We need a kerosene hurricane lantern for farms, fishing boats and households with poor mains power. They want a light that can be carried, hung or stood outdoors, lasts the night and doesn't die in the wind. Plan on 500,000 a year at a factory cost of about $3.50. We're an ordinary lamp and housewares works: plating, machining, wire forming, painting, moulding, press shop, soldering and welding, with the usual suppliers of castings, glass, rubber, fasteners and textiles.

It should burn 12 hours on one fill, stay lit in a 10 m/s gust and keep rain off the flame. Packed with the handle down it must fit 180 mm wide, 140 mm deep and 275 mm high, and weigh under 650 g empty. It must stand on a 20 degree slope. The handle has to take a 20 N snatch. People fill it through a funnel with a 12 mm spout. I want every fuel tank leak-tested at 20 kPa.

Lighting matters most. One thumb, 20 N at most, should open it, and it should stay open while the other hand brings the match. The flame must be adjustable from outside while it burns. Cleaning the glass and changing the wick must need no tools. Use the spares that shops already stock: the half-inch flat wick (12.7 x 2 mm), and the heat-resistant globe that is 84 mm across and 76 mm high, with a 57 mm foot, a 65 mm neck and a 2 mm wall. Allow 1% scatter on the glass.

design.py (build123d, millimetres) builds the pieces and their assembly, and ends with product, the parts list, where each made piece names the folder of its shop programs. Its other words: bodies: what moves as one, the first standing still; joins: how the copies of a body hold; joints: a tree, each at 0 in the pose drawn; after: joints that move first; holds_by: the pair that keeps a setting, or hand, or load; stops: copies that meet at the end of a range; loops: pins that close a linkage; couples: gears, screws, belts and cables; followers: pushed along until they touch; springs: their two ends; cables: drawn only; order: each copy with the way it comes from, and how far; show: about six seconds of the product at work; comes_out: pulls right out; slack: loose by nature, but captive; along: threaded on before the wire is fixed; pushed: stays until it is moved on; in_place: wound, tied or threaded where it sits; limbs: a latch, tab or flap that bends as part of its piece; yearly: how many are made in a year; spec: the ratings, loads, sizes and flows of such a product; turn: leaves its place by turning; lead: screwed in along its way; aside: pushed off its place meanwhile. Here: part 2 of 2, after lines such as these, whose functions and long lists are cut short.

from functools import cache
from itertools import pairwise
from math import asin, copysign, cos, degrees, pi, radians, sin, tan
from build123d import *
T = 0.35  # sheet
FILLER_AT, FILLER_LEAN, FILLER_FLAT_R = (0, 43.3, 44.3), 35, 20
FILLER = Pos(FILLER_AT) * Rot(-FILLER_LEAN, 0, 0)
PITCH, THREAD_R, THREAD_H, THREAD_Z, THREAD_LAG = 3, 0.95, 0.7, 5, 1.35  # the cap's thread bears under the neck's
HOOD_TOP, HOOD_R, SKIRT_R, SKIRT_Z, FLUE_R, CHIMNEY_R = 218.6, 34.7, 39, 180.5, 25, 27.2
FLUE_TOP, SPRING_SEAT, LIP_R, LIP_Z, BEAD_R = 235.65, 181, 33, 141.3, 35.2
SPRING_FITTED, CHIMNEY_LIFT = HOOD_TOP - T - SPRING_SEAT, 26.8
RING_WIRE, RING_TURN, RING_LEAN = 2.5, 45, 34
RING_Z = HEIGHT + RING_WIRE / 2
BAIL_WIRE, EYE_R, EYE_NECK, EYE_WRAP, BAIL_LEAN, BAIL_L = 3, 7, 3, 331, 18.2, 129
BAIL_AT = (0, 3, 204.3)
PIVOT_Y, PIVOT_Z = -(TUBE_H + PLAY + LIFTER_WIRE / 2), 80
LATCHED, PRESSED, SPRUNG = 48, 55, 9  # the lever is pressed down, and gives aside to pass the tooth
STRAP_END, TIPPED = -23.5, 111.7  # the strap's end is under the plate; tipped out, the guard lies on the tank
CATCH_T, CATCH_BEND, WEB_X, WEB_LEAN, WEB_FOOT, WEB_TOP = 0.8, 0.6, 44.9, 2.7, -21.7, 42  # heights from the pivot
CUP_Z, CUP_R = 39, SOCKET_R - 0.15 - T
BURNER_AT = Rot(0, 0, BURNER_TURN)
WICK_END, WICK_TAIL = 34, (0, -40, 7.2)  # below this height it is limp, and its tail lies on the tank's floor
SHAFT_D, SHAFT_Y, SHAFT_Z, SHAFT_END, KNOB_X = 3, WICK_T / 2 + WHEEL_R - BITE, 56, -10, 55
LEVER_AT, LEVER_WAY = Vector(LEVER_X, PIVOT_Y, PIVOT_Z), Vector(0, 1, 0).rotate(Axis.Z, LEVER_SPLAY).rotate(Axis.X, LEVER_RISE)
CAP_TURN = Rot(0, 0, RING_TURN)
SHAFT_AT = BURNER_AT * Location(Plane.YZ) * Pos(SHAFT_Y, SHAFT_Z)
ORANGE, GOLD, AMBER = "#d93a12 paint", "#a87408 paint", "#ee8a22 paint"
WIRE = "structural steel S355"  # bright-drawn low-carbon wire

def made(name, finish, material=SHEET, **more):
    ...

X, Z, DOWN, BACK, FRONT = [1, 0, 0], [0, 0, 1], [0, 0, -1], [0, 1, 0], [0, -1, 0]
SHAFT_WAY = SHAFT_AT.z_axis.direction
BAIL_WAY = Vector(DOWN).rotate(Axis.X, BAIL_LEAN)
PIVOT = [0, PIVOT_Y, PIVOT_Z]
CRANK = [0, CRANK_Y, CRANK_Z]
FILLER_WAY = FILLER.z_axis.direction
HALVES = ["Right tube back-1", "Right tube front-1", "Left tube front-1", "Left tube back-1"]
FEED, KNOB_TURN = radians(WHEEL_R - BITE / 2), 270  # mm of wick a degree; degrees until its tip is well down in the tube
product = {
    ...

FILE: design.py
    "pieces": {
        **made("Tank", ORANGE, set=True), **made("Bottom", ORANGE, set=True), **made("Deck", "tin"),
        **made("Filler neck", "tin"), **made("Filler cap", ORANGE), **made("Gasket", "black rubber", "rubber NBR"),
        **made("Right tube back", ORANGE, set=True), **made("Right tube front", ORANGE, set=True),
        **made("Left tube front", ORANGE, set=True), **made("Left tube back", ORANGE, set=True),
        **made("Hood", ORANGE), **made("Baffle", ORANGE), **made("Bail", "zinc steel", WIRE, set=True),
        **made("Chimney", GOLD, set=True), **made("Spring", "zinc steel", "spring steel"), **made("Cap plate", GOLD),
        **made("Rain cap", AMBER, set=True), **made("Ring clip", ORANGE, set=True), **made("Pull ring", ORANGE, WIRE),
        "Globe": {"bought": "lantern globe 84 x 76, heat-resistant glass", "finish": "clear", "material": "glass", "grams": 85},
        **made("Globe plate", ORANGE), **made("Flame cone", "nickel", set=True),
        **made("Inner guard", ORANGE, WIRE, set=True), **made("Outer guard", ORANGE, WIRE, set=True),
        **made("Hinge strap", ORANGE, set=True), **made("Lifter", ORANGE, "steel C45"), **made("Staple", ORANGE, WIRE, set=True),
        **made("Catch plate", ORANGE, set=True), **made("Burner body", ORANGE, set=True), **made("Burner base", "tin"),
        "Burner seal": {"bought": "O-ring 21 x 1.5, nitrile", "finish": "black rubber", "material": "rubber NBR", "grams": 0.15},
        **made("Wick tube", "tin"), **made("Bearing plate", "tin", set=True),
        "Wick": {"bought": "flat cotton wick 1/2 inch", "finish": "grey fabric", "material": "fabric", "grams": 1},
        **made("Wick shaft", ORANGE, "cold-heading steel C10C", set=True), **made("Star wheel", "zinc steel"), **made("Knob", ORANGE),
    },

    "bodies": {
        "frame": ["Tank-1"],
        "lifter": ["Lifter-1"],
        "globe": ["Globe plate-1", "Flame cone-1", "Inner guard-1", "Outer guard-1", "Hinge strap-1", "Globe-1"],
        "chimney": ["Chimney-1", "Cap plate-1", "Rain cap-1", "Ring clip-1"],
        "ring": ["Pull ring-1"],
        "bail": ["Bail-1"],
        "knob": ["Wick shaft-1", "Star wheel-1", "Star wheel-2", "Knob-1"],
        "wick": ["Wick-1"],
        "filler cap": ["Filler cap-1", "Gasket-1"],
    },
    "joins": [
        ["Bottom-1", "Tank-1", "solder"],  # a double seam, sweated to seal it
        ["Deck-1", "Tank-1", "solder"], ["Filler neck-1", "Deck-1", "solder"], ["Filler neck-1", "Tank-1", "solder"],
        ["Right tube back-1", "Right tube front-1", "crimp"], ["Left tube front-1", "Left tube back-1", "crimp"],
        *[[half, seat, how] for half in HALVES for seat in ("Tank-1", "Hood-1") for how in ("stake", "solder")],  # the folded tabs carry, the solder seals
        ["Baffle-1", "Hood-1", "solder"], ["Catch plate-1", "Left tube back-1", "solder"],
        ["Rain cap-1", "Cap plate-1", "crimp"], ["Flame cone-1", "Globe plate-1", "crimp"],
        ["Globe-1", "Globe plate-1", "rests"], ["Globe-1", "Inner guard-1", "snap"],  # the guard springs over the belly
        ["Gasket-1", "Filler cap-1", "press"],
        # these tabs and wire ends are folded over, not upset
        ["Catch plate-1", "Left tube front-1", "stake"], ["Staple-1", "Right tube back-1", "stake"],
        ["Chimney-1", "Cap plate-1", "stake"], ["Ring clip-1", "Rain cap-1", "stake"],
        ["Inner guard-1", "Globe plate-1", "stake"], ["Outer guard-1", "Globe plate-1", "stake"],
        # spot welds
        ["Hinge strap-1", "Globe plate-1", "weld"], ["Inner guard-1", "Outer guard-1", "weld"], ["Bearing plate-1", "Wick tube-1", "weld"],
        ["Burner body-1", "Burner base-1", "crimp"], ["Wick tube-1", "Burner base-1", "solder"],
        ["Burner base-1", "Deck-1", "press"],  # a light fit on three ribs: it pulls out by hand for a new wick
        ["Burner seal-1", "Burner base-1", "press"], ["Burner seal-1", "Deck-1", "press"],
        ["Star wheel-1", "Wick shaft-1", "press"], ["Star wheel-2", "Wick shaft-1", "press"], ["Wick shaft-1", "Knob-1", "stake"],
    ],
    "joints": [
        {"name": "lever", "type": "hinge", "on": "frame", "moves": "lifter", "at": PIVOT, "axis": [-1, 0, 0], "range": [0, PRESSED],
         "holds_by": ["arm", "Catch plate-1"]},
        # the chimney keeps the globe upright as the crank raises it; with the wick down and the chimney pulled up, it tips out
        {"name": "globe", "type": "hinge", "on": "lifter", "moves": "globe", "at": CRANK, "axis": X, "range": [0, TIPPED],
         "after": {"knob": KNOB_TURN, "chimney": CHIMNEY_LIFT}, "holds_by": "hand"},
        {"name": "chimney", "type": "slide", "on": "frame", "moves": "chimney", "at": [0, 0, HOOD_TOP], "axis": Z, "range": [0, CHIMNEY_LIFT]},
        {"name": "ring", "type": "hinge", "on": "chimney", "moves": "ring", "at": [0, 0, RING_Z], "axis": CAP_TURN.x_axis.direction, "slack": True},
        {"name": "bail", "type": "hinge", "on": "frame", "moves": "bail", "at": BAIL_AT, "axis": X, "slack": True},
        # knob and wick have no stops, and the wick can be wound right out; these are their working ranges
        {"name": "knob", "type": "hinge", "on": "frame", "moves": "knob", "at": SHAFT_AT.position, "axis": SHAFT_WAY, "range": [0, KNOB_TURN],
         "holds_by": ["Star wheel-1", "Wick-1"]},
        {"name": "wick", "type": "slide", "on": "frame", "moves": "wick", "at": [0, 0, SHAFT_Z], "axis": Z, "range": [-FEED * KNOB_TURN, 0]},
        {"name": "filler cap", "type": "screw", "on": "frame", "moves": "filler cap", "at": FILLER_AT, "axis": FILLER_WAY, "pitch": PITCH,
         "range": [0, 720], "comes_out": True, "holds_by": ["Gasket-1", "Filler neck-1"]},
    ],
    # the globe's neck stands in the chimney's lip; the ring pulls them apart for tipping
    "loops": [{"between": ["chimney", "globe"], "at": [0, 0, LIP_Z], "axis": X, "type": "slot", "along": Z}],
    "couples": [{"follows": "wick", "drive": "knob", "ratio": -FEED, "between": ["Wick-1", "Star wheel-1"], "friction": True}],
    "limbs": [{"name": "arm", "of": "Lifter-1", "box": [[-65, PIVOT_Y + 2, PIVOT_Z - 3], [-WEB_X - 1, 40, 130]], "at": LEVER_AT,
               "axis": LEVER_WAY.cross(-Vector(X)).normalized(), "range": [0, SPRUNG]}],

    "followers": [{"joint": "arm", "between": ["arm", "Catch plate-1"], "pushed": True},
                  {"joint": "chimney", "between": ["Chimney-1", "Globe-1"], "toward": -1}],
    "stops": [{"joint": "lever", "at": PRESSED, "between": ["arm", "Catch plate-1"]},
              {"joint": "globe", "at": TIPPED, "between": ["Outer guard-1", "Tank-1"]},
              {"joint": "chimney", "at": CHIMNEY_LIFT, "between": ["Chimney-1", "Baffle-1"]}],
    "cables": [{"d": 4, "finish": "grey fabric", "through": [["wick", [0, 0, WICK_END], DOWN], ["frame", WICK_TAIL, FRONT]]}],
    "springs": [{"copy": "Spring-1", "from": ["chimney", [0, 0, SPRING_SEAT]], "to": ["frame", [0, 0, HOOD_TOP - T]]}],
    "order": [
        {"put": ["Tank-1"]},
        {"group": "frame", "steps": [
            {"put": ["Hood-1"]},
            {"group": "right tube", "steps": [{"put": ["Right tube front-1"]}, {"put": ["Right tube back-1"], "from": BACK, "travel": 15}]},
            {"group": "left tube", "steps": [{"put": ["Left tube back-1"]}, {"put": ["Left tube front-1"], "from": FRONT, "travel": 15}]},
            {"put": ["@right tube"], "from": X, "travel": 20}, {"put": ["@left tube"], "from": [-1, 0, 0], "travel": 20},
            {"put": ["Baffle-1"], "from": DOWN, "travel": 45}]},
        {"put": ["@frame"], "from": Z, "travel": 25},
        {"put": ["Deck-1"], "from": DOWN, "travel": 60},
        {"put": ["Filler neck-1"], "from": FILLER_WAY, "travel": 30},
        {"put": ["Bottom-1"], "from": DOWN, "travel": 10},
        {"group": "lift", "steps": [{"put": ["Catch plate-1"]}, {"put": ["Lifter-1"], "along": "Catch plate-1"}]},
        {"put": ["@lift"], "turn": {"at": [55, -4, PIVOT_Z], "axis": DOWN, "angle": 30}, "path": [[-40, 0, 0], [0, 90, 0]]},
        {"put": ["Staple-1"], "from": FRONT, "travel": 30},
        {"group": "flue", "steps": [{"put": ["Chimney-1"]}, {"put": ["Spring-1"], "from": Z, "travel": 60}]},
        {"put": ["@flue"], "path": [[0, 0, -62], [0, -90, 0]]},  # the spring is pressed down on the flue to pass under the hood
        {"put": ["Cap plate-1"], "from": Z, "travel": 20},
        {"group": "cap", "steps": [{"put": ["Rain cap-1"]}, {"put": ["Pull ring-1"], "from": Z, "travel": 10}, {"put": ["Ring clip-1"], "from": Z, "travel": 15}]},
        {"put": ["@cap"], "from": Z, "travel": 20},
        {"group": "burner", "steps": [
            {"put": ["Wick tube-1"]},
            {"group": "shaft", "steps": [{"put": ["Knob-1"]}, {"put": ["Wick shaft-1"], "from": -SHAFT_WAY, "travel": 10},  # the wheels are pressed on in a nest, to gauge
                                         {"put": ["Star wheel-1"], "from": -SHAFT_WAY, "travel": 20}, {"put": ["Star wheel-2"], "from": -SHAFT_WAY, "travel": 20}]},
            {"put": ["@shaft"], "from": BURNER_AT.y_axis.direction, "travel": 15},
            {"put": ["Bearing plate-1"], "from": -BURNER_AT.y_axis.direction, "travel": 15},
            {"put": ["Burner base-1"], "from": DOWN, "travel": 30}, {"put": ["Burner body-1"], "from": Z, "travel": 40},
            {"put": ["Burner seal-1"], "from": DOWN, "travel": 15}]},
        {"put": ["@burner"], "path": [[0, 0, 27], [0, 90, 0]]},
        {"put": ["Wick-1"], "in_place": "threaded"},  # wound into the burner before this goes in
        {"put": ["Bail-1"], "path": [[0, 0, 22], [0, 50, 0]]},
        {"group": "globe", "steps": [
            {"put": ["Globe plate-1"]}, {"put": ["Hinge strap-1"], "from": DOWN, "travel": 15},
            {"group": "guards", "steps": [{"put": ["Outer guard-1"]}, {"put": ["Inner guard-1"], "from": [3, 0, 1], "travel": 90}]},
            {"put": ["@guards"], "from": Z, "travel": 30},
            {"put": ["Flame cone-1"], "from": DOWN, "travel": 30}, {"put": ["Globe-1"], "from": Z, "travel": 70}]},
        {"put": ["@globe"], "path": [[0, 0, 18], [0, -100, 0]],
         "aside": {"Wick-1": [0, 0, -20], **{c: [0, 0, CHIMNEY_LIFT] for c in ("Chimney-1", "Cap plate-1", "Rain cap-1", "Ring clip-1", "Pull ring-1")}}},
        {"group": "filler cap", "steps": [{"put": ["Filler cap-1"]}, {"put": ["Gasket-1"], "from": DOWN, "travel": 15}]},
        {"put": ["@filler cap"], "path": [FILLER_WAY * 2 * PITCH, FILLER_WAY * 15], "lead": PITCH, "at": FILLER_AT},
    ],

    "show": [
        {"move": {"knob": 185}, "seconds": 0.6}, {"move": {"lever": PRESSED}, "seconds": 1.2}, {"move": {"lever": LATCHED}, "seconds": 0.3},
        {"light": True, "seconds": 0.8}, {"move": {"arm": SPRUNG, "lever": LATCHED - 0.5}, "seconds": 0.3}, {"move": {"lever": 0}, "seconds": 0.9}, {"move": {"arm": 0}, "seconds": 0.1},
        {"move": {"knob": 165}, "seconds": 0.5}, {"move": {"bail": 180 - BAIL_LEAN, "ring": 90 - RING_LEAN}, "seconds": 1.4}],
    "spec": {
        "size": [161, 124, None], "grams": 500,
        "hot": {"Wick-1": 200, "Flame cone-1": 250, "Globe plate-1": 150, "Burner body-1": 130, "Burner base-1": 50,
                "Chimney-1": 150, "Baffle-1": 110, "Hood-1": 90, "Cap plate-1": 250, "Rain cap-1": 200},
        "work": [{"drive": "lever", "by": "finger", "out": "chimney", "travel": 17},
                 {"drive": "knob", "by": "finger", "out": "wick", "travel": 20}],
        "loads": [{"on": "Bail-1", "newtons": 20, "way": BAIL_WAY},  # along the bail, as when it is carried
                  {"on": "Pull ring-1", "newtons": 40, "way": Z}, {"joint": "lever", "newtons": 30}, {"in": "Tank-1", "bar": 0.2}],
        "flows": [{"of": "air", "in": [45, 0, 195], "out": [0, 0, 200], "bore": 4},
                  {"of": "kerosene", "in": FILLER.position + FILLER_WAY * 4, "out": FILLER.position - FILLER_WAY * 12, "bore": 12},  # down the filler neck
                  {"of": "kerosene", "in": FILLER.position + FILLER_WAY * 3, "out": [0, 7, CUP_Z - 2]}],  # through the tank to the wick
    },
}
